Body shops need to move cars that have lost an axle or cannot roll. The product is a telescopic transport dolly. It goes crosswise under a lifted car, takes the weight at both sills in place of the missing axle, and lets staff push the car in any direction across a workshop floor.

One person places the empty dolly without reaching under the car, sets its width anywhere in the range, and parks it by foot before the car comes down. Some bodies are carried on the sill's weld seam, others at a locating hole in the underbody. Some jobs need the body higher, so there are two working heights. Loose items travel on the empty dolly. Painted sills must not be marked. The floor is indoors, with grinding dust and wash water.

A small steel fabrication shop will make 1,000 a year. It has no press tools, and the volume justifies one small dedicated mould at most.

| Need | Target or limit |
|---|---|
| Car load, shared evenly by two sills | 2,000 kg |
| Overload without permanent bending | 1.5 times |
| Spacing of supports, stepless | 850 mm or less, to 1,350 mm or more |
| Lower support height | at most 480 mm |
| Raised support height | at least 530 mm |
| Length when closed, wheels in any position | at most 1,600 mm |
| Size along the car, wheels in any position | at most 950 mm |
| Mass, complete | at most 80 kg |
| Force to slide an unloaded support | at most 50 N |
| Reach for placing the empty dolly | at least 900 mm |
| Pull when placing it | 600 N |
| Sill seam | 10 mm deep, 5 mm thick |
| Locating hole | 10 mm across |

---

**What the car does to the dolly**

Half of 2,000 kg is 9.81 kN on each support. The worst cases are the widest and the narrowest settings, with the wheels trailing in their least helpful direction. The 1.5 times overload then has to stay below the 355 MPa yield of S355 steel.

**Wheels inside or outside the sills**

Wheels outside the supports would never let the dolly tip. On a frame of fixed length, with 1,350 mm spacing and 50 mm castor trail, the swivels would need to stand 725 mm from the middle. Another 150 mm of wheel sweep at each end gives 1,750 mm, against a limit of 1,600. So the swivels stand at 546 mm, and the supports may overhang them.

Two end plates, each with two castors 500 mm apart, carry one central beam. With wheels trailing inward, 400 mm still separates their contacts along the car. A wider stance would lengthen the end plates' bending arm and use up the 950 mm limit.

The castors are bought, with 200 x 50 mm polyurethane wheels, 245 mm high and rated at 700 kg. Counting on three of four, the usual rule, each takes 2,077 / 3 = 692 kg. A 250 mm wheel needs about 50 mm more height and would put the lower pads at 484 mm. All four swivel. The two on one end plate each have a foot brake that locks wheel and swivel. With three of four carrying, a single braked one might hold nothing.

**A beam that can be gripped from inside**

A sleeve round a closed tube would hit the end plates, which need the tube's underside. Pins in holes would give steps. I use a slotted beam instead. It is one 4 mm folded channel, 1,250 x 125 x 62 mm, whose walls end in 27 mm rails with 22 mm lips turned down.

A carriage straddles it with 1.5 mm of play a side. An M12 eye screw draws a clamp plate up under the lips, so friction holds any setting. One turn back frees it. A carriage with its support weighs about 9 kg, so at a friction of 0.3 it slides at about 26 N, and rollers are not needed.

Three stop screws in the beam's floor catch the clamp plates. The middle one keeps either carriage from crossing over and loading one pair of castors, and leaves the supports 770 mm apart. The outer two stop them at 1,360 mm, since at 1,510 mm the tall supports would have no reserve for hard jolts. Lines etched every 25 mm on both rails show whether the carriages stand alike, but they end 87.5 mm from the middle, which serves spacings up to 935 mm. They must be carried on to 300 mm.

**The overhang at full width**

Each post then stands 680 - 625 = 55 mm beyond the beam's end, and the eye screw sits 265 mm inside it. The screw pulls 9.81 x 55 / 265 = 2.0 kN, and the rail tips take 9.81 + 2.0 = 11.8 kN.

- **Carriage:** 9.81 kN x 55 mm on a 9.9 cm³ section gives 55 MPa. It is 8 mm sheet with 50 mm skirts.
- **Beam:** with the wheels trailing inward, 9.81 kN x 184 mm on 18.6 cm³ gives 97 MPa. The narrowest setting is harder on it: with the wheels trailing outward, 9.81 kN x 211 mm gives 111 MPa.
- **Rail tips:** each takes 5.9 kN about 11.5 mm from the wall's centre, or 68 N m. Sheet of 4 mm yields at 355 x 4² / 6 = 0.95 N m per mm, so 72 mm of rail would have to share it. A 12 mm thick prop under each tip leads the load to the end plate instead.

**A foot under each end**

If one sill came down alone at full width, 715 N x 496 / 184 = 1.9 kN on its pad would tip the dolly, with the stowed tall supports taken off. So each end plate has a fixed foot, 10 mm above the floor and reaching 750 mm from the middle. With the wheels trailing outward, a tall pad leans out 594 x 10 / (750 - 596) = 39 mm before the foot lands. That puts it at 719 mm, still inside the foot. A foot at 730 mm would leave only 6 mm.

Half the car on one pad puts 9.81 x 184 / 254 = 7.1 kN on the foot. Its two sides of 8 mm sheet, 50 mm deep, then see 7.1 kN x 121 mm on 6.7 cm³, or 129 MPa. The end plate's outer flange takes 7.1 x 284 / 160 = 12.6 kN on two seats of 6 x 8 mm, or 131 MPa. Lugs on the sides straddle the end plate, a sole joins them below, and the pull rod's hook has room between them.

**End plates that let the brake pass**

Each is a 6 mm inverted channel, 610 x 166 mm. The flanges are 55 mm deep under the beam, but only 28 mm by the castors, where the pedal swings. A 6 mm spacer on each castor leaves about 6 mm above the released pedal.

At 135 mm from the middle the plain flanges would see 4.9 kN x 165 mm on 2.7 cm³, or about 300 MPa. Doublers of 8 mm inside them bring this to about 140 MPa. Plain end plates of 10 mm instead would weigh about 4 kg more than these with their doublers, on a dolly limited to 80 kg.

**Supports that change by hand**

Threaded posts would give any height, but grinding dust fouls threads, and both sides would need levelling. Plain posts of 80 and 240 mm drop over a 47.2 mm spigot with 0.8 mm of play. The tube's foot carries the weight and the spigot takes side load. Each post has a folded 5 mm saddle and a 22 mm polyurethane pad, with a groove about 9 mm wide and 12 mm deep for the seam.

For locating holes, a turned adapter with a bought 8 mm dowel pin fits the same spigot. It is 90 mm high, which puts its shoulder 30 mm above the eye screws. At 65 mm it would clear them by only 5 mm. The adapters stow on pegs welded to the end plates. The tall supports stand the right way up over two more pegs, since loose ones could fall at a sudden stop, and come off before a car is lowered.

**Placing it from the car's side**

An 8 mm rod hooks into a ring on one end plate and reaches about 1.06 m. At 600 N its hook sees 600 x 12 / 50 = 143 MPa in plain bending, and about 200 MPa inside the bend once curvature and direct pull are counted. It is for the empty dolly only. It travels on the end plates, among the castor screws' heads, but nothing holds it down yet, so a clip must be added.

**What a small shop can make 1,000 times**

- **Beam, end plates, carriages, saddles:** laser cut and folded in S355MC, with inside radii of at least one thickness.
- **Props, doublers, spacers, clamp plates, feet:** laser cut S355. Doublers are then bevelled, clamp plates drilled and tapped.
- **Posts, ring, pegs:** sawn S235 tube. The posts' sockets are bored.
- **Spigots and adapters:** turned, the spigots in weldable S355 and the adapters in free-cutting steel.
- **Rod:** bent from S355 wire at one radius.
- **Pads:** cast in the one small mould, with draft and no undercuts.

Steel parts are zinc plated after welding, so hollows have drain holes. Castors, screws, nuts, eye screws and dowel pins are bought. The 19 cap screws are drawn blackened, and must be zinc plated too, against wash water.

**Order of assembly**

1. Weld props, end plates, pegs, doublers, feet and ring to the beam. Weld spigots to carriages and saddles to posts. Plate.
2. Bolt on spacers and castors.
3. Hang the clamp plates on the carriages, slide these on from the beam's ends, then fit the stop screws.
4. Bond the pads, press in the pins, and fit the supports, adapters and rod.

**Check against the brief**

- **2,000 kg:** met by calculation. Local stresses are estimated at up to about 230 MPa, against 355.
- **1.5 times overload:** to be tested. Estimates reach about 340 to 345 MPa against 355, so a proof load must settle it. Each castor then takes 3,077 / 4 = 769 kg if all four share evenly, or 3,077 / 3 = 1,026 kg if only three carry. Both are above its 700 kg rating, so its maker must confirm that it stands 1,026 kg at rest, or a stronger one is needed.
- **Spacing:** met, 770 to 1,360 mm, against 850 to 1,350.
- **Heights:** met, 434 mm against at most 480, and 594 mm against at least 530.
- **Closed length:** met, 2 x 750 = 1,500 mm of 1,600 over the feet, which reach further than the brake pedals.
- **Size along the car:** met, 856 mm of 950 with both brake pedals turned outward.
- **Mass:** not yet shown. It is about 77 kg of 80 as drawn, but 17 kg of that is estimated castor weight, which the maker must confirm. Welds and zinc have 3 kg left, and the first dolly must be weighed.
- **Sliding force:** to be tested, about 26 N expected.
- **Reach and pull:** met only with the carriages slid in, 1.06 m from the ring, or 0.98 m past the foot, against 0.9 m, and 600 N. Set wide, a carriage covers the ring, so wide settings stay open: the ring must move out beyond the carriage's end, 735 mm from the middle.
- **Seam and hole:** met, with a 12 mm deep groove and an 8 mm pin.
- **Painted sills:** to be tested under load on a painted sill. The pad's top stands about 3 mm above the saddle's steel wings.
- **Parking:** two braked castors on one end plate, so that one still carries if the other does not; their hold is to be tested.

These weak spots remain:

- At full width, about 1.9 kN on one pad alone still rocks the dolly onto its foot, so both sills must be lowered and raised together.
- The middle stop still lets one post stand 680 - 385 = 295 mm further out than the other, and uneven carriages can overload one pair of castors. Staff must set both equally far from the middle stop, on a line or between two, which above 935 mm needs the missing lines.
- The tall supports must still pass a jolt test at full width.

For the buyer: no dolly should be delivered until the proof load, the jolt test and the test of the brakes have been passed.

design.py (build123d, millimetres) builds the pieces and their assembly, and ends with product, the parts list, where each made piece names the folder of its shop programs. Its other words: bodies: what moves as one, the first standing still; joins: how the copies of a body hold; joints: a tree, each at 0 in the pose drawn; stops: copies that meet at the end of a range; followers: pushed along until they touch; rolls: how it runs on the floor; order: each copy with the way it comes from, and how far; show: about six seconds of the product at work; along: threaded on before the wire is fixed; carries: the load of its use; yearly: how many are made in a year; spec: the ratings, loads, sizes and flows of such a product.

FILE: design.py
"""Telescopic body-shop dolly for 2,000 kg: a slotted beam on four castors, with two sliding sill supports."""
from math import cos, radians, sin

from build123d import *


# Castor, with the 135 x 110 plate and 105 x 80 holes of EN 12532
CASTOR_H, CASTOR_OFFSET = 245, 50
CASTOR_X, CASTOR_Y = 546, 250
TOP_L, TOP_W, TOP_T = 135, 110, 5
BOLT_X, BOLT_Y, BOLT_D, BOLT_L, BOLT_HOLE = 105, 80, 10, 30, 11
RACE_D, RACE_Z, CROWN_Z = 88, -12, -32
FORK_W, FORK_T, FORK_END_R = 72, 5, 23
KING_PIN_D, TREAD_KEY = 20, 4  # the tread is cast round a bead on the rim
WHEEL_D, WHEEL_W, CENTRE_D, HUB_W, AXLE_D = 200, 50, 156, 61, 12
AXLE = (-CASTOR_OFFSET, WHEEL_D / 2 - CASTOR_H)
HOUSING_T, HOUSING_Z, HOUSING_R, HOUSING_ARCH, PIN_D = 3, -25, 6, 100, 6
PEDAL_PIVOT, ROCKER_PIVOT, FORK_RIVETS = (-133, -54), (-69, -42), [(-24, -55), (-33, -82)]
PEDAL_SWING = 20
HOUSING_SIDE = [(-20, HOUSING_Z), (-20, -90), (-55, -87), (-148, -62), (-115, -31), (-88, HOUSING_Z)]
HOUSING_ROOM = [(0, HOUSING_Z - HOUSING_T), (0, -100), (-152, -100), (-152, -31), (-115, -31), (-114, -34), (-88, HOUSING_Z - HOUSING_T)]
PEDAL_SIDE = [(-119, -31), (-165, -46), (-166, -63), (-143, -85.5), (-123, -59)]
PEDAL_SLOT = [(-168, -50), (-168, -83), (-149, -83), (-154, -58)]
FOOT_AT, FOOT_L, FOOT_T, FOOT_SLOPE = (-145, -35.5), 60, 5, 18

# End plate
PLATE_L, PLATE_W, PLATE_T, PLATE_R = 610, 166, 6, 6
FLANGE_H = 28  # long enough to lie on the brake's die
SPACER_L, SPACER_W, SPACER_T, SPACER_BORE = 128, 104, 6, 70
BELLY_H, BELLY_FLAT, BELLY_L, BELLY_R = 55, 100, 270, 120
CORNER_R = 3  # on the corners that hands and shins meet
DOUBLER_L, DOUBLER_H, DOUBLER_T = 440, 34, 8
WINDOW_L, WINDOW_W, WINDOW_R = 118, 76, 20
STOW_Y = 148
PEG_D, PEG_WALL, PEG_H, DRAIN_D = 40, 3, 35, 6
RING_D, RING_WALL, RING_H, RING_DROP = 50, 5, 12, 17

# Fixed feet: they land before the dolly can tip
LEG_REACH, LEG_GAP = 750, 10  # from the beam's middle, and above the floor
LEG_L, LEG_W, LEG_T, ARM_H, LUG, LUG_PLAY = 50, 60, 8, 50, 20, 0.5

# Beam
BEAM_L, BEAM_W, BEAM_H, BEAM_T, BEAM_R = 1250, 125, 62, 4, 4
RAIL_W, LIP_H = 27, 22  # wide enough for the gooseneck punch
STOP_X, STOP_L = 425, 40
SCALE_PITCH, SCALE_LINES, SCALE_L, SCALE_W, SCALE_DEPTH = 25, 25, 8, 0.6, 0.2
PROP_W, PROP_T, PROP_H = 10, 12, BEAM_H - 2 * BEAM_T - 0.5  # the wide rails need a prop under each tip

# Carriage, measured from its inner end
CARRIAGE_L, CARRIAGE_H, CARRIAGE_T, CARRIAGE_R, SKIRT_PLAY, SLANT = 435, 50, 8, 8, 1.5, 45
CARRIAGE_W = BEAM_W + 2 * (SKIRT_PLAY + CARRIAGE_T)
EYE_X, POST_X = 60, 380
EYE_D, EYE_PITCH, EYE_L, EYE_HOLE = 12, 1.75, 50, 13.5  # M12
EYE_OUTER, EYE_WIRE, EYE_RISE, COLLAR_D = 44, 9, 38, 20
CLAMP_L, CLAMP_W, CLAMP_T = 120, BEAM_W - 2 * (BEAM_T + PROP_W) - 2, 12  # it goes in between the props

# Supports
POST_D, POST_WALL, SHORT_H, TALL_H = 55, 4, 80, 240
SOCKET_D, SOCKET_H, SOCKET_LEAD = 48, 47, 1  # bored in posts and pin adapters
SPIGOT_D, SPIGOT_H, SPIGOT_LEAD = SOCKET_D - 0.8, 45, 2
TAPER_L, TAPER = 20, 0.8  # a side: a support that is put on askew rights itself before it can wedge
STUB_D, STUB_H, STUB_HOLE = 16, CARRIAGE_T + 6, 16.4
SADDLE_L, SADDLE_FLAT, SADDLE_T, SADDLE_R, WING, WING_ANGLE = 100, 76, 5, 5, 20, 55
PAD_W, PAD_H, PAD_R, PAD_DRAFT, GROOVE_W, GROOVE_H = 76, 22, 3, 1.5, 10, 12
PIP_D, PIP_H, PIP_PITCH = DRAIN_D - 0.4, 4, 32
ADAPTER_D, ADAPTER_H, ADAPTER_EDGE = 55, 90, 2  # the shoulder stands well above the eye screws
TIP_D, TIP_L, TIP_H = 8, 50, 32
TIP_HOLE = TIP_D - 0.02  # reamed, for a press fit

# Pull rod
ROD_D, ROD_R, ROD_L = 8, 12, 990
HOOK_L, HOOK_ANGLE = 58, 135
HANDLE_SIDE, HANDLE_ANGLE, HANDLE_GAP = 50, 45, 3

# Heights above the floor
DECK_Z = CASTOR_H + SPACER_T + PLATE_T
RAIL_Z = DECK_Z + BEAM_H
SEAT_Z = RAIL_Z + CARRIAGE_T

# Settings: the carriages' inner ends, the eye screws, the castors' swivels, and where the rod lies
LEFT_X, RIGHT_X = -150, 212
EYE_TURNS = (-65, -45)
SWIVELS = (7, 5, -21, 5)
ROD_AT = (-454, -205)

UP = (Align.CENTER, Align.CENTER, Align.MIN)
DOWN = (Align.CENTER, Align.CENTER, Align.MAX)


def channel(width, height, t, r):
    """Section of a folded channel: the back's outside lies on y = 0, the legs hang down."""
    with BuildSketch() as section:
        with Locations((0, -height)):
            RectangleRounded(width, 2 * height, r + t)
            RectangleRounded(width - 2 * t, 2 * (height - t), r, mode=Mode.SUBTRACT)
        split(bisect_by=Plane.XZ.offset(height), keep=Keep.BOTTOM)
    return section.sketch


def tube(d, wall, length):
    with BuildPart() as part:
        Cylinder(d / 2, length, align=UP)
        Hole(d / 2 - wall)
    return part.part


def make_beam():
    with BuildPart() as beam:
        with BuildSketch(Plane.YZ):
            add(channel(BEAM_W, BEAM_H - LIP_H, BEAM_T, BEAM_R), rotation=180)
            with Locations((0, BEAM_H)), GridLocations(BEAM_W - RAIL_W, 0, 2, 1):
                add(channel(RAIL_W, LIP_H, BEAM_T, BEAM_R))
        extrude(amount=BEAM_L / 2, both=True)
        with GridLocations(STOP_X, 0, 3, 1):
            Hole(BOLT_HOLE / 2)  # for the stop screws
        with Locations((0, 0, BEAM_H)), GridLocations(SCALE_PITCH, BEAM_W - RAIL_W, SCALE_LINES, 2):
            Box(SCALE_W, SCALE_L, 2 * SCALE_DEPTH, mode=Mode.SUBTRACT)  # etched lines, for setting both carriages alike
    return beam.part


def make_rail_prop():  # stands against the wall, flush with the beam's end, and leads an overhanging carriage's load to the end plate
    with BuildPart() as prop:
        with BuildSketch() as outline:
            Rectangle(PROP_W, PROP_H, align=Align.MAX)
            fillet(outline.vertices().group_by(Axis.X)[-1], BEAM_R)
        extrude(amount=PROP_T / 2, both=True)
    return prop.part


def flange_outline():
    """The end plate from the side: its flanges are deepest under the beam."""
    with BuildSketch() as outline:
        half = [(BELLY_FLAT / 2, -BELLY_H), (BELLY_L / 2, -FLANGE_H), (PLATE_L / 2, -FLANGE_H), (PLATE_L / 2, 0)]
        Polygon(*half, *[(-y, z) for y, z in reversed(half)], align=None)
        fillet(outline.vertices().filter_by_position(Axis.X, -BELLY_L / 2, BELLY_L / 2), BELLY_R)
        fillet([v for v in outline.vertices() if abs(v.X) > BELLY_L and v.Y < -PLATE_T], CORNER_R)
    return outline.sketch


def make_end_plate():
    with BuildPart() as plate:
        with BuildSketch(Plane.XZ):
            add(channel(PLATE_W, BELLY_H, PLATE_T, PLATE_R))
        extrude(amount=PLATE_L / 2, both=True)
        with BuildSketch(Plane.YZ):
            add(flange_outline())
        extrude(amount=PLATE_W, both=True, mode=Mode.INTERSECT)
        with GridLocations(0, 2 * CASTOR_Y, 1, 2), GridLocations(BOLT_X, BOLT_Y, 2, 2):
            Hole(BOLT_HOLE / 2)
        with BuildSketch():  # under the beam: its rim is welded to the beam's floor
            RectangleRounded(WINDOW_L, WINDOW_W, WINDOW_R)
        extrude(amount=-PLATE_T, mode=Mode.SUBTRACT)
        with GridLocations(0, 2 * STOW_Y, 1, 2):
            Hole(DRAIN_D / 2)  # drains a stowage peg
    return plate.part


def doubler_outline():
    with BuildSketch() as outline:
        add(flange_outline())
        with Locations((0, -PLATE_T)):
            Rectangle(DOUBLER_L, DOUBLER_H, align=(Align.CENTER, Align.MAX), mode=Mode.INTERSECT)
    return outline.sketch


def make_flange_doubler():  # its bevel clears the bend, so it stands against deck and flange and every seam lies open to the torch
    with BuildPart() as doubler:
        extrude(doubler_outline(), DOUBLER_T)
        chamfer(doubler.edges().group_by(Axis.Y)[-1].sort_by(Axis.Z)[-1], PLATE_R)
    return doubler.part


def make_castor_spacer():
    with BuildPart() as spacer:
        with BuildSketch():
            RectangleRounded(SPACER_L, SPACER_W, 10)
        extrude(amount=SPACER_T)
        Hole(SPACER_BORE / 2)
        with GridLocations(BOLT_X, BOLT_Y, 2, 2):
            Hole(BOLT_HOLE / 2)
    return spacer.part


def make_stowage_peg():  # a pin adapter or a tall support stands over it
    return tube(PEG_D, PEG_WALL, PEG_H)


def make_tow_ring():
    return tube(RING_D, RING_WALL, RING_H)


def make_foot_side():  # its lugs straddle the end plate; the rod's hook has room between the two sides
    edge, end = PLATE_W / 2 + LUG_PLAY, LEG_REACH - CASTOR_X
    top, bottom = -BELLY_H, LEG_GAP + LEG_T - DECK_Z
    low, heel = top - ARM_H, end - LEG_L
    with BuildPart() as side:
        with BuildSketch(Plane.XZ):
            Polygon((-edge - LUG, low), (heel - LUG, low), (heel, low - LUG), (heel, bottom), (end, bottom), (end, top - LUG),
                    (end - LUG, top), (edge + LUG, top), (edge, top + LUG), (edge, top), (-edge, top), (-edge, top + LUG),
                    (-edge - LUG, top + LUG), align=None)
        extrude(amount=LEG_T / 2, both=True)
    return side.part


def make_foot_sole():
    with BuildPart() as sole:
        with BuildSketch():
            RectangleRounded(LEG_L, LEG_W, CORNER_R)
        extrude(amount=LEG_T)
    return sole.part


def skirt_outline():
    """The carriage from the side."""
    bend = CARRIAGE_R + CARRIAGE_T  # the slants start below the bend
    with BuildSketch() as outline:
        Polygon((0, 0), (0, -bend), (SLANT, -CARRIAGE_H), (CARRIAGE_L - SLANT, -CARRIAGE_H),
                (CARRIAGE_L, -bend), (CARRIAGE_L, 0), align=None)
    return outline.sketch


def make_carriage():
    with BuildPart() as carriage:
        with BuildSketch(Plane.YZ):
            add(channel(CARRIAGE_W, CARRIAGE_H, CARRIAGE_T, CARRIAGE_R))
        extrude(amount=CARRIAGE_L)
        with BuildSketch(Plane.XZ):
            add(skirt_outline())
        extrude(amount=CARRIAGE_W, both=True, mode=Mode.INTERSECT)
        with Locations((EYE_X, 0)):
            Hole(EYE_HOLE / 2)
        with Locations((POST_X, 0)):
            Hole(STUB_HOLE / 2)  # for the spigot
    return carriage.part


def make_clamp_plate():  # it hangs level on the screw, the walls keep it from turning, and either end meets the stop screw
    with BuildPart() as plate:
        with BuildSketch():
            RectangleRounded(CLAMP_L, CLAMP_W, CORNER_R)
        extrude(amount=-CLAMP_T)
        Hole(EYE_D / 2)  # tapped M12
    return plate.part


def make_spigot():  # its stub goes through and is welded below, so that the post sits flat
    r = SPIGOT_D / 2
    with BuildPart() as spigot:
        with BuildSketch(Plane.XZ):
            Polygon((0, 0), (r, 0), (r, SPIGOT_H - TAPER_L), (r - TAPER, SPIGOT_H - SPIGOT_LEAD),
                    (r - TAPER - SPIGOT_LEAD, SPIGOT_H), (0, SPIGOT_H), align=None)
        revolve(axis=Axis.Z)
        Cylinder(STUB_D / 2, STUB_H, align=DOWN)
    return spigot.part


def socket():
    """The bore that goes over a spigot, with its lead-in."""
    with BuildPart() as bore:
        Cylinder(SOCKET_D / 2, SOCKET_H, align=UP)
        Cone(SOCKET_D / 2 + SOCKET_LEAD, SOCKET_D / 2, SOCKET_LEAD, align=UP)
    return bore.part


def post(length):
    with BuildPart() as part:
        add(tube(POST_D, POST_WALL, length))
        add(socket(), mode=Mode.SUBTRACT)
    return part.part


def make_short_post():
    return post(SHORT_H)


def make_tall_post():
    return post(TALL_H)


def make_saddle():
    with BuildPart() as saddle:
        with BuildSketch(Plane.XZ):
            with BuildLine():
                floor = Line((0, SADDLE_T / 2), (SADDLE_FLAT / 2, SADDLE_T / 2))
                bend = JernArc(floor @ 1, floor % 1, SADDLE_R + SADDLE_T / 2, WING_ANGLE)
                PolarLine(bend @ 1, WING, WING_ANGLE)
            trace(line_width=SADDLE_T)
            mirror(about=Plane.YZ)
        extrude(amount=SADDLE_L / 2, both=True)
        fillet([e for e in saddle.edges() if abs(e.length - SADDLE_T) < 0.01 and e.center().Z > WING * sin(radians(WING_ANGLE))], CORNER_R)
        with GridLocations(PIP_PITCH, 0, 2, 1):
            Hole(DRAIN_D / 2)  # they drain the post in plating, then take the pad's pips
    return saddle.part


def make_pad():  # a solid block, bonded to the saddle
    with BuildPart() as pad:
        with BuildSketch():
            RectangleRounded(PAD_W, SADDLE_L, 5)
        extrude(amount=PAD_H, taper=PAD_DRAFT)
        with BuildSketch(Plane.XZ) as groove:  # takes the sill's seam
            with Locations((0, PAD_H)):
                Trapezoid(GROOVE_W, GROOVE_H, 85, rotation=180, align=(Align.CENTER, Align.MIN))
            fillet(groove.vertices().group_by(Axis.Y)[0], PAD_R)
        extrude(amount=SADDLE_L, both=True, mode=Mode.SUBTRACT)
        fillet(pad.edges().group_by(Axis.Z)[-1], PAD_R)
        with BuildSketch():  # plain pips locate it
            with GridLocations(PIP_PITCH, 0, 2, 1):
                Circle(PIP_D / 2)
        extrude(amount=-PIP_H, taper=PAD_DRAFT)
    return pad.part


def make_pin_adapter():
    with BuildPart() as adapter:
        Cylinder(ADAPTER_D / 2, ADAPTER_H, align=UP)
        chamfer(adapter.faces().sort_by(Axis.Z)[-1].edges(), ADAPTER_EDGE)
        add(socket(), mode=Mode.SUBTRACT)
        Hole(TIP_HOLE / 2)
    return adapter.part


def make_adapter_pin():  # ISO 8734; a damaged one is driven out through the socket
    with BuildPart() as pin:
        Cylinder(TIP_D / 2, TIP_L, align=DOWN)
        chamfer(pin.edges().filter_by(GeomType.CIRCLE), 0.8)
    return pin.part


def rod_runs():
    """From the hook's tip to the handle's end: each straight, and the bend after it (to the left if positive)."""
    a, corner = radians(HANDLE_ANGLE), 90 + HANDLE_ANGLE
    grip = 2 * (HANDLE_SIDE * sin(a) + ROD_R * (1 - 2 * cos(a)))
    return [(HOOK_L, HOOK_ANGLE), (ROD_L, -HANDLE_ANGLE), (HANDLE_SIDE, corner), (grip, corner), (HANDLE_SIDE - HANDLE_GAP, 0)]


def make_pull_rod():  # drawn as it leaves the bender; the handle is then squeezed shut and welded to the stem
    with BuildPart() as rod:
        with BuildLine() as path:
            at, heading = Vector(), Vector(1, 0).rotate(Axis.Z, -HOOK_ANGLE)
            for length, angle in rod_runs():
                at = Line(at, at + heading * length) @ 1
                if angle:
                    bend = JernArc(at, heading, ROD_R, angle)
                    at, heading = bend @ 1, bend % 1
        with BuildSketch(Plane((0, 0), z_dir=Vector(1, 0).rotate(Axis.Z, -HOOK_ANGLE))):
            Circle(ROD_D / 2)
        sweep(path=path.line)
        chamfer([face.edge() for face in rod.faces().filter_by(GeomType.PLANE)], 1)
    return rod.part


def make_eye_screw():
    with BuildPart() as screw:
        Cylinder(EYE_D / 2, EYE_L, align=DOWN)
        Cylinder(COLLAR_D / 2, 5, align=UP)
        Cylinder(EYE_D / 2, EYE_RISE - (EYE_OUTER - EYE_WIRE) / 2, align=UP)
        with Locations((0, 0, EYE_RISE)):
            Torus((EYE_OUTER - EYE_WIRE) / 2, EYE_WIRE / 2, rotation=(90, 0, 0))
    return screw.part


def make_cap_screw(length):  # ISO 4762 M10
    with BuildPart() as screw:
        Cylinder(8, 10, align=UP)
        chamfer(screw.faces().sort_by(Axis.Z)[-1].edges(), 0.9)
        Cylinder(BOLT_D / 2, length, align=DOWN)
        with BuildSketch(Plane.XY.offset(10)):
            RegularPolygon(4, 6, major_radius=False)
        extrude(amount=-5.5, mode=Mode.SUBTRACT)
    return screw.part


def make_lock_nut():  # ISO 7040 M10
    with BuildPart() as nut:
        with BuildSketch():
            RegularPolygon(8, 6, major_radius=False)
        extrude(amount=8.4)
        Cylinder(7.5, 11.4, align=UP)
        Hole(BOLT_D / 2)
    return nut.part


def make_castor_plate():
    with BuildPart() as plate:
        with BuildSketch():
            RectangleRounded(TOP_L, TOP_W, 10)
            with GridLocations(BOLT_X, BOLT_Y, 2, 2):
                Circle(BOLT_HOLE / 2, mode=Mode.SUBTRACT)
        extrude(amount=-TOP_T)
        Cylinder(RACE_D / 2 - 2, -RACE_Z, align=DOWN)  # upper ball race
        Cylinder(KING_PIN_D / 2, -CROWN_Z, align=DOWN)
        with Locations((0, 0, CROWN_Z)):
            Cylinder(KING_PIN_D * 0.75, 4, align=DOWN)
    return plate.part


def make_castor_fork():
    with BuildPart() as fork:
        with BuildSketch(Plane.YZ):
            with Locations((0, RACE_Z - 10)):
                add(channel(FORK_W, CASTOR_H, FORK_T, FORK_T))
        extrude(amount=WHEEL_D, both=True)
        with BuildSketch(Plane.XZ):
            with Locations(AXLE):
                Circle(FORK_END_R)
            with Locations((5, CROWN_Z + 3)):
                Rectangle(68, 14)
            make_hull()
            with Locations(AXLE):
                Circle(AXLE_D / 2, mode=Mode.SUBTRACT)
        extrude(amount=FORK_W, both=True, mode=Mode.INTERSECT)
        with Locations((0, 0, RACE_Z)):  # swivel head
            Cylinder(RACE_D / 2, RACE_Z - CROWN_Z, align=DOWN)
            fillet(fork.faces().sort_by(Axis.Z)[-1].edges(), 5)
            Hole(KING_PIN_D / 2 + 0.1)
    return fork.part


def make_brake_fork():
    with BuildPart() as fork:
        with BuildSketch(Plane.XZ) as side:  # brake housing, riveted between the legs
            Polygon(*HOUSING_SIDE, align=None)
            fillet(side.vertices().sort_by(Axis.X)[0], 10)
            fillet(side.vertices().group_by(Axis.Y)[-1].sort_by(Axis.X)[0], HOUSING_ARCH)
        extrude(amount=FORK_W / 2 - FORK_T, both=True)
        fillet([e for e in fork.edges().filter_by(Plane.XZ) if e.center().Z > HOUSING_Z - 2 * HOUSING_T], HOUSING_R)
        with BuildSketch(Plane.XZ):
            Polygon(*HOUSING_ROOM, align=None)
        extrude(amount=FORK_W / 2 - FORK_T - HOUSING_T, both=True, mode=Mode.SUBTRACT)
        add(make_castor_fork())
        with Locations(Plane.XZ), Locations(PEDAL_PIVOT, ROCKER_PIVOT, *FORK_RIVETS):
            Cylinder(PIN_D / 2, 2 * FORK_W, mode=Mode.SUBTRACT)
    return fork.part


def make_brake_pedal():
    with BuildPart() as pedal:
        with BuildSketch(Plane.XZ):
            Polygon(*PEDAL_SIDE, align=None)
            with Locations(PEDAL_PIVOT):
                Circle(PIN_D / 2 + 0.1, mode=Mode.SUBTRACT)
        extrude(amount=FORK_W / 2 - FORK_T - HOUSING_T - 0.5, both=True)
        with BuildSketch(Plane.XZ):  # ribs under the toe
            Polygon(*PEDAL_SLOT, align=None)
        slot = extrude(amount=4, both=True, mode=Mode.PRIVATE)
        with GridLocations(0, 14, 1, 3):
            add(slot, mode=Mode.SUBTRACT)
        with BuildSketch(Plane.XZ):  # foot plate with a ridge at each end
            with Locations(Location(FOOT_AT, FOOT_SLOPE)):
                Rectangle(FOOT_L, FOOT_T)
                with Locations((0, FOOT_T / 2)), GridLocations(FOOT_L - 4, 0, 2, 1):
                    RectangleRounded(4, 4, 1.5)
        extrude(amount=FORK_W / 2 - FORK_T + 1, both=True)
    return pedal.part


def make_rivet(grip):
    with BuildPart() as rivet:
        Cylinder(PIN_D / 2, grip)
        with Locations((0, 0, grip / 2), Location((0, 0, -grip / 2), (180, 0, 0))):
            Cone(5, 3.5, 2, align=UP)
    return rivet.part


def make_axle():
    with BuildPart() as axle:
        with Locations((0, 0, -FORK_W / 2)):
            Cylinder(AXLE_D / 2, FORK_W + 15, align=UP)
        for side, height in ((-1, 7.5), (1, 11)):  # the bolt's head and its nut
            with BuildSketch(Plane.XY.offset(side * FORK_W / 2)):
                RegularPolygon(9.5, 6, major_radius=False)
            extrude(amount=side * height)
    return axle.part


def make_wheel_centre():
    rim, face = CENTRE_D / 2, WHEEL_W / 2
    with BuildPart() as centre:
        with BuildSketch(Plane.XZ) as section:  # hub, dished web, stepped rim
            Polygon((AXLE_D / 2 + 0.1, 0), (rim, 0), (rim, face - 6), (rim - 1.5, face - 6), (rim - 1.5, face - 1),
                    (rim - 6, face - 1), (rim - 7, face - 3), (rim - 11, face - 3), (rim - 12, face - 5), (rim - 16, face - 5),
                    (rim - 22, 11), (32, 11), (24, HUB_W / 2), (AXLE_D / 2 + 0.1, HUB_W / 2), align=None)
            fillet(section.vertices().group_by(Axis.Y)[1], 10)
            mirror(about=Plane.XZ)
        revolve(axis=Axis.Z)
        Torus(rim, TREAD_KEY)
    return centre.part

def make_tread():
    with BuildPart() as tread:
        with BuildSketch(Plane.XZ) as section:  # crowned, with round shoulders
            with BuildLine():
                crown = ThreePointArc((WHEEL_D / 2 - 9, -WHEEL_W / 2), (WHEEL_D / 2, 0), (WHEEL_D / 2 - 9, WHEEL_W / 2))
                Polyline(crown @ 1, (CENTRE_D / 2, WHEEL_W / 2), (CENTRE_D / 2, -WHEEL_W / 2), crown @ 0)
            make_face()
            fillet(section.vertices().group_by(Axis.X)[-1], 6)
        revolve(axis=Axis.Z)
        Torus(CENTRE_D / 2, TREAD_KEY, mode=Mode.SUBTRACT)
    return tread.part


def across(x, z, y=0):
    """A place in a castor, with its z axis along the axle."""
    return Location((x, y, z), (90, 0, 0))


# Places: the braked castors are the first two; supports 1 and 2 are the short ones.
# The tall ones only stand on the end plates, and are taken off before a car is lowered.
CORNERS = [(-CASTOR_X, -CASTOR_Y), (-CASTOR_X, CASTOR_Y), (CASTOR_X, -CASTOR_Y), (CASTOR_X, CASTOR_Y)]
TOPS = [Pos(x, y, CASTOR_H) for x, y in CORNERS]
FORKS = [top * Rot(Z=angle) for top, angle in zip(TOPS, SWIVELS)]
WHEELS = [fork * across(*AXLE) for fork in FORKS]
BOLTS = [top * hole for top in TOPS for hole in GridLocations(BOLT_X, BOLT_Y, 2, 2)]
CARRIAGES = [Pos(LEFT_X, 0, SEAT_Z) * Rot(Z=180), Pos(RIGHT_X, 0, SEAT_Z)]
EYES = [place * Pos(EYE_X, 0) for place in CARRIAGES]
SEATS = [place * Pos(POST_X, 0) for place in CARRIAGES]
STOPS = [Pos(x, 0, DECK_Z) for x in (-STOP_X, STOP_X, 0)]
PEGS = [Pos(x, STOW_Y, DECK_Z) for x in (-CASTOR_X, CASTOR_X)]
STOWED = [Pos(x, -STOW_Y, DECK_Z) for x in (-CASTOR_X, CASTOR_X)]
SADDLES = [place * Pos(Z=SHORT_H) for place in SEATS] + [place * Pos(Z=TALL_H) for place in STOWED]
DECKS = [Pos(x, 0, DECK_Z) for x in (-CASTOR_X, CASTOR_X)]
FEET = [deck * Rot(Z=turn) for deck, turn in zip(DECKS, (180, 0))]
DOUBLERS = [deck * Rot(Z=turn) * Plane.YZ.offset(PLATE_W / 2 - PLATE_T - DOUBLER_T).location for deck in DECKS for turn in (0, 180)]
PROPS = [Pos(end * (BEAM_L - PROP_T) / 2, side * (BEAM_W / 2 - BEAM_T), RAIL_Z - BEAM_T) * Rot(Z=90 * side) * Rot(X=90)
         for end in (-1, 1) for side in (-1, 1)]
RIVETS = [place * across(x, z, side * (FORK_W - FORK_T - HOUSING_T) / 2) for place in FORKS[:2] for x, z in FORK_RIVETS for side in (-1, 1)]

if __name__ == "__main__":
    end_plate, carriage, clamp_plate, spigot = make_end_plate(), make_carriage(), make_clamp_plate(), make_spigot()
    short_post, tall_post, saddle, pad = make_short_post(), make_tall_post(), make_saddle(), make_pad()
    adapter, eye_screw, castor_screw, stop_screw = make_pin_adapter(), make_eye_screw(), make_cap_screw(BOLT_L), make_cap_screw(STOP_L)

    doubler, prop, spacer, peg = make_flange_doubler(), make_rail_prop(), make_castor_spacer(), make_stowage_peg()
    foot_side, foot_sole = make_foot_side(), make_foot_sole()
    adapter_pin, lock_nut = make_adapter_pin(), make_lock_nut()
    top, fork, axle, centre, tread = make_castor_plate(), make_castor_fork(), make_axle(), make_wheel_centre(), make_tread()
    pin, rivet = make_rivet(FORK_W - 2 * FORK_T), make_rivet(FORK_T + HOUSING_T)
    brake_fork, brake_pedal = make_brake_fork(), make_brake_pedal()
    assembly = Compound(children=[
        Pos(Z=DECK_Z) * make_beam(),  # Beam-1
        *[place * end_plate for place in DECKS],  # End plate
        *[place * doubler for place in DOUBLERS],  # Flange doubler
        *[place * prop for place in PROPS],  # Rail prop
        *[place * peg for place in PEGS + STOWED],  # Stowage peg
        *[place * Pos(Y=side * (LEG_W - LEG_T) / 2) * foot_side for place in FEET for side in (-1, 1)],  # Foot side
        *[place * Pos(LEG_REACH - CASTOR_X - LEG_L / 2, 0, LEG_GAP - DECK_Z) * foot_sole for place in FEET],  # Foot sole
        Pos(-CASTOR_X - (PLATE_W + RING_D) / 2, 0, DECK_Z - RING_DROP - RING_H) * make_tow_ring(),  # Tow ring-1
        *[place * Rot(X=180) * stop_screw for place in STOPS],  # Stop screw
        *[place * carriage for place in CARRIAGES],  # Carriage
        *[place * Pos(Z=-CARRIAGE_T - LIP_H) * clamp_plate for place in EYES],  # Clamp plate
        *[place * Rot(Z=turn) * eye_screw for place, turn in zip(EYES, EYE_TURNS)],  # Eye screw
        *[place * spigot for place in SEATS],  # Spigot
        *[place * short_post for place in SEATS],  # Short post
        *[place * tall_post for place in STOWED],  # Tall post
        *[place * saddle for place in SADDLES],  # Saddle
        *[place * Pos(Z=SADDLE_T) * pad for place in SADDLES],  # Pad
        *[place * adapter for place in PEGS],  # Pin adapter
        *[place * Pos(Z=ADAPTER_H + TIP_H) * adapter_pin for place in PEGS],  # Adapter pin
        Pos(*ROD_AT, DECK_Z + ROD_D / 2) * make_pull_rod(),  # Pull rod-1
        *[place * spacer for place in TOPS],  # Castor spacer
        *[place * Pos(Z=SPACER_T + PLATE_T) * castor_screw for place in BOLTS],  # Castor screw
        *[place * Pos(Z=-TOP_T) * Rot(X=180) * lock_nut for place in BOLTS],  # Lock nut
        *[place * Pos(Z=BEAM_T) * lock_nut for place in STOPS],  # Lock nut
        *[place * top for place in TOPS[2:]],  # Castor plate
        *[place * fork for place in FORKS[2:]],  # Castor fork
        *[place * Rot(X=flip) * axle for place, flip in zip(WHEELS[2:], (180, 0))],  # Castor axle
        *[place * centre for place in WHEELS[2:]],  # Castor wheel
        *[place * tread for place in WHEELS[2:]],  # Castor tread
        *[place * top for place in TOPS[:2]],  # Brake castor plate
        *[place * brake_fork for place in FORKS[:2]],  # Brake castor fork
        *[place * Rot(X=flip) * axle for place, flip in zip(WHEELS[:2], (0, 180))],  # Brake castor axle
        *[place * centre for place in WHEELS[:2]],  # Brake castor wheel
        *[place * tread for place in WHEELS[:2]],  # Brake castor tread
        *[place * brake_pedal for place in FORKS[:2]],  # Brake castor pedal
        *[place * across(*at) * pin for place in FORKS[:2] for at in (PEDAL_PIVOT, ROCKER_PIVOT)],  # Brake castor pin
        *[place * rivet for place in RIVETS],  # Brake castor rivet
    ])

# The folded pieces are of the cold-forming grade S355MC, which bends at a radius of one thickness
STEEL, MILD, ZINC, BLUE = "structural steel S355", "mild steel S235", "zinc steel", "#1f3a68 paint"
MADE = {"Beam": STEEL, "Rail prop": STEEL, "End plate": STEEL, "Flange doubler": STEEL, "Castor spacer": STEEL, "Carriage": STEEL,
        "Foot side": STEEL, "Foot sole": STEEL, "Clamp plate": STEEL, "Saddle": STEEL, "Spigot": STEEL, "Pull rod": STEEL, "Short post": MILD, "Tall post": MILD, "Tow ring": MILD,
        "Stowage peg": MILD, "Pin adapter": "free-cutting steel 11SMnPb30"}
CASTOR = "heavy swivel castor, 200 x 50 PU, plate 135 x 110, 700 kg"
CASTOR_PARTS = {"plate": ("steel", BLUE, 800), "fork": ("steel", BLUE, 1200), "axle": ("steel", ZINC, 110),
                "wheel": ("aluminium", "#b4b8c2 paint", 1300), "tread": ("polyurethane", "#e6dcc3 plastic", 650)}
BRAKE_PARTS = {**CASTOR_PARTS, "fork": ("steel", BLUE, 1550), "pedal": ("PA6", "black plastic", 90), "pin": ("steel", ZINC, 15), "rivet": ("steel", ZINC, 3)}


def copies(name, *numbers):
    return [f"{name}-{n}" for n in numbers]


def hinge(name, on, place, **more):
    """A hinge about the z axis of a place; the body that it moves has its name."""
    return {"name": name, "type": "hinge", "on": on, "moves": name, "at": place.position, "axis": place.z_axis.direction, **more}


SIDES = {1: "left", 2: "right"}
UNITS = [{part: f"{kind} {part}-{n}" for part in CASTOR_PARTS} for kind in ("Brake castor", "Castor") for n in (1, 2)]
BRAKE_PINS = [copies("Brake castor pin", 2 * n - 1, 2 * n) + copies("Brake castor rivet", *range(4 * n - 3, 4 * n + 1)) for n in (1, 2)]
PEDALS = copies("Brake castor pedal", 1, 2)
INMOST = (BOLT_D + CLAMP_L) / 2 - EYE_X  # a carriage's inner end, when its clamp plate meets the middle stop
OUTMOST = STOP_X - (BOLT_D + CLAMP_L) / 2 - EYE_X  # and when it meets the outer one
# Set evenly, the posts stand from 770 to 1,360 apart.
# Wide apart they overhang the castors, so both sills are lowered and raised together.
TRAVEL = {1: [INMOST + LEFT_X, OUTMOST + LEFT_X], 2: [INMOST - RIGHT_X, OUTMOST - RIGHT_X]}
UNDONE = EYE_L - CARRIAGE_T - LIP_H  # the clamp plate sinks so far before it leaves the thread; one turn frees the carriage
POSTS = copies("Short post", 1, 2) + copies("Tall post", 1, 2)
ABOVE, BELOW, OUTWARD = [0, 0, 1], [0, 0, -1], {1: [-1, 0, 0], 2: [1, 0, 0]}

bodies, joints, stops = {"frame": ["Beam-1"]}, [], []
for n, side in SIDES.items():
    carriage, clamp, eye, support = (f"{side} {name}" for name in ("carriage", "clamp", "eye", "support"))
    bodies |= {carriage: [f"Carriage-{n}", f"Spigot-{n}"], clamp: [f"Clamp plate-{n}"],
               eye: [f"Eye screw-{n}"], support: [f"Short post-{n}", f"Saddle-{n}", f"Pad-{n}"]}
    joints += [{"name": carriage, "type": "slide", "on": "frame", "moves": carriage, "at": EYES[n - 1].position, "axis": OUTWARD[n],
                "range": TRAVEL[n], "after": {eye: 360}, "holds_by": [f"Clamp plate-{n}", "Beam-1"]},
               {"name": clamp, "type": "slide", "on": carriage, "moves": clamp, "at": EYES[n - 1].position, "axis": ABOVE, "range": [-UNDONE, 0]},
               hinge(eye, clamp, EYES[n - 1], type="screw", pitch=EYE_PITCH, range=[0, 360 * UNDONE / EYE_PITCH], comes_out=True),
               hinge(support, carriage, SEATS[n - 1], lifts_off=True)]
    stops += [{"joint": carriage, "at": TRAVEL[n][0], "between": [f"Clamp plate-{n}", "Stop screw-3"]},
              {"joint": carriage, "at": TRAVEL[n][1], "between": [f"Clamp plate-{n}", f"Stop screw-{n}"]}]
for n, unit in enumerate(UNITS):
    bodies |= {f"swivel {n + 1}": [unit["fork"], unit["axle"]], f"wheel {n + 1}": [unit["wheel"], unit["tread"]]}
    joints += [hinge(f"swivel {n + 1}", "frame", TOPS[n]), hinge(f"wheel {n + 1}", f"swivel {n + 1}", WHEELS[n])]
for n, (unit, pins, pedal) in enumerate(zip(UNITS, BRAKE_PINS, PEDALS), 1):
    bodies[f"swivel {n}"] += pins
    bodies[f"brake {n}"] = [pedal]
    joints += [hinge(f"brake {n}", f"swivel {n}", FORKS[n - 1] * across(*PEDAL_PIVOT), range=[0, PEDAL_SWING], holds_by=[pedal, unit["fork"]])]
    stops += [{"joint": f"brake {n}", "at": PEDAL_SWING, "between": [pedal, unit["tread"]]}]

product = {
    "name": "Telescopic body-shop dolly",
    "yearly": 1000,
    "pieces": {
        **{name: {"folder": name.lower().replace(" ", "_"), "material": material, "finish": ZINC} for name, material in MADE.items()},
        "Pad": {"folder": "pad", "material": "rubber", "finish": "#e8d51c plastic"},  # polyurethane rubber, 90 Shore A
        "Adapter pin": {"bought": f"hardened dowel pin {TIP_D} m6 x {TIP_L}, stainless C1, ISO 8734", "material": "stainless steel 420",
                        "finish": "stainless steel", "grams": 20},
        "Eye screw": {"bought": "eye screw with collar M12 x 50, zinc-plated", "material": "steel", "finish": ZINC, "grams": 110,
                      "threads": [{"male": True, "d": EYE_D, "pitch": EYE_PITCH, "from": [0, 0, 0], "to": [0, 0, -EYE_L]}]},
        "Castor screw": {"bought": f"ISO4762 M10x{BOLT_L}", "finish": "blackened steel"},
        "Stop screw": {"bought": f"ISO4762 M10x{STOP_L}", "finish": "blackened steel"},
        "Lock nut": {"bought": "ISO7040 M10", "finish": ZINC},
        **{f"Castor {part}": {"bought": CASTOR, "material": m, "finish": f, "grams": g} for part, (m, f, g) in CASTOR_PARTS.items()},
        **{f"Brake castor {part}": {"bought": CASTOR + ", with wheel and swivel brake", "material": m, "finish": f, "grams": g} for part, (m, f, g) in BRAKE_PARTS.items()},
    },
    "bodies": bodies,
    "joins": [  # MIG welds, all made before plating; laps are welded all round, and no hole opens them
        ["Tow ring-1", "End plate-1", "weld"],
        *[join for n in (1, 2, 3, 4) for join in (
            [f"Flange doubler-{n}", f"End plate-{(n + 1) // 2}", "weld"], [f"Rail prop-{n}", "Beam-1", "weld"],
            [f"Foot side-{n}", f"End plate-{(n + 1) // 2}", "weld"], [f"Foot sole-{(n + 1) // 2}", f"Foot side-{n}", "weld"])],
        *[join for n in SIDES for join in (
            [f"End plate-{n}", "Beam-1", "weld"], [f"Spigot-{n}", f"Carriage-{n}", "weld"], [f"Stowage peg-{n}", f"End plate-{n}", "weld"],
            [f"Stowage peg-{n + 2}", f"End plate-{n}", "weld"],
            [f"Adapter pin-{n}", f"Pin adapter-{n}", "press"],
            [f"Pin adapter-{n}", f"End plate-{n}", "rests"], [f"Tall post-{n}", f"End plate-{n}", "rests"], ["Pull rod-1", f"End plate-{n}", "rests"])],
        *[join for n, name in enumerate(POSTS, 1) for join in ([f"Saddle-{n}", name, "weld"], [f"Pad-{n}", f"Saddle-{n}", "glue"])],
    ],
    "joints": joints,
    "stops": stops,
    "followers": [  # as the eye screw is undone, the clamp plate sinks, and hangs on the screw's collar
        {"joint": f"{side} clamp", "between": [f"Eye screw-{n}", f"Carriage-{n}"], "toward": -1} for n, side in SIDES.items()],
    "rolls": {"along": [1, 0, 0], "wheels": [[f"wheel {n}", unit["tread"]] for n, unit in enumerate(UNITS, 1)]},
    "order": [
        {"put": ["Beam-1"]},
        *[{"put": copies("Rail prop", 2 * n - 1, 2 * n), "from": OUTWARD[n], "travel": 30} for n in SIDES],
        {"put": copies("End plate", 1, 2), "from": BELOW, "travel": 40},
        {"put": copies("Stowage peg", 1, 2, 3, 4), "from": ABOVE, "travel": 40},
        {"put": copies("Flange doubler", 1, 2, 3, 4), "from": BELOW, "travel": 60},
        {"put": copies("Foot side", 1, 2, 3, 4), "from": BELOW, "travel": 60},
        {"put": copies("Foot sole", 1, 2), "from": BELOW, "travel": 40},
        {"put": ["Tow ring-1"], "from": [-1, 0, 0], "travel": 40},
        # the welded frame is plated here, and each welded carriage and support before anything is fitted to it
        {"put": copies("Castor spacer", 1, 2, 3, 4), "from": BELOW, "travel": 40},
        *[{"put": [*unit.values(), *pins, pedal], "from": BELOW, "travel": 80} for unit, pins, pedal in zip(UNITS, BRAKE_PINS, PEDALS)],
        *[{"put": list(unit.values()), "from": BELOW, "travel": 80} for unit in UNITS[2:]],
        {"put": copies("Lock nut", *range(1, 17, 2)), "from": [0, -1, 0], "travel": 30},
        {"put": copies("Lock nut", *range(2, 17, 2)), "from": [0, 1, 0], "travel": 30},
        {"put": copies("Castor screw", *range(1, 17)), "from": ABOVE, "travel": 40},
        *[step for n, side in SIDES.items() for step in (
            {"group": f"{side} slide", "steps": [
                {"put": [f"Carriage-{n}"]},
                {"put": [f"Spigot-{n}"], "from": ABOVE, "travel": 40},
                {"put": [f"Eye screw-{n}"], "from": ABOVE, "travel": 60},
                {"put": [f"Clamp plate-{n}"], "from": BELOW, "travel": 40}]},
            {"put": [f"@{side} slide"], "from": OUTWARD[n], "travel": 500},
            {"put": [f"Lock nut-{16 + n}"], "from": OUTWARD[n], "travel": 260})],
        {"put": ["Lock nut-19"], "from": ABOVE, "travel": 80},
        {"put": copies("Stop screw", 1, 2, 3), "from": BELOW, "travel": 50},
        *[step for n, column in enumerate(POSTS, 1) for step in (
            {"group": f"support {n}", "steps": [
                {"put": [column]},
                *[{"put": [f"{name}-{n}"], "from": SADDLES[n - 1].z_axis.direction, "travel": 40} for name in ("Saddle", "Pad")]]},
            {"put": [f"@support {n}"], "from": ABOVE, "travel": 80})],
        *[step for n in SIDES for step in (
            {"group": f"adapter {n}", "steps": [{"put": [f"Pin adapter-{n}"]}, {"put": [f"Adapter pin-{n}"], "from": ABOVE, "travel": 40}]},
            {"put": [f"@adapter {n}"], "from": ABOVE, "travel": 80})],
        {"put": ["Pull rod-1"], "from": ABOVE, "travel": 40},
    ],
    "show": [
        {"move": {f"swivel {n}": -angle for n, angle in enumerate(SWIVELS, 1)}, "seconds": 0.5},
        {"move": {"roll": 300}, "seconds": 1.5},
        {"move": {"brake 1": PEDAL_SWING, "brake 2": PEDAL_SWING}, "seconds": 0.5},
        {"move": {"left eye": 360, "right eye": 360}, "seconds": 0.8},
        {"move": {"left carriage": LEFT_X + 10, "right carriage": 10 - RIGHT_X}, "seconds": 1},
        {"move": {"left carriage": TRAVEL[1][1], "right carriage": TRAVEL[2][1]}, "seconds": 1.5},
        {"move": {"left eye": 0, "right eye": 0}, "seconds": 0.8},
    ],
    "carries": [{"on": ["Pad-1", "Pad-2"], "newtons": 19620}],
    "spec": {"grams": 77000, "loads": [{"on": "Tow ring-1", "newtons": 600, "way": [-1, 0, 0]}]},
}
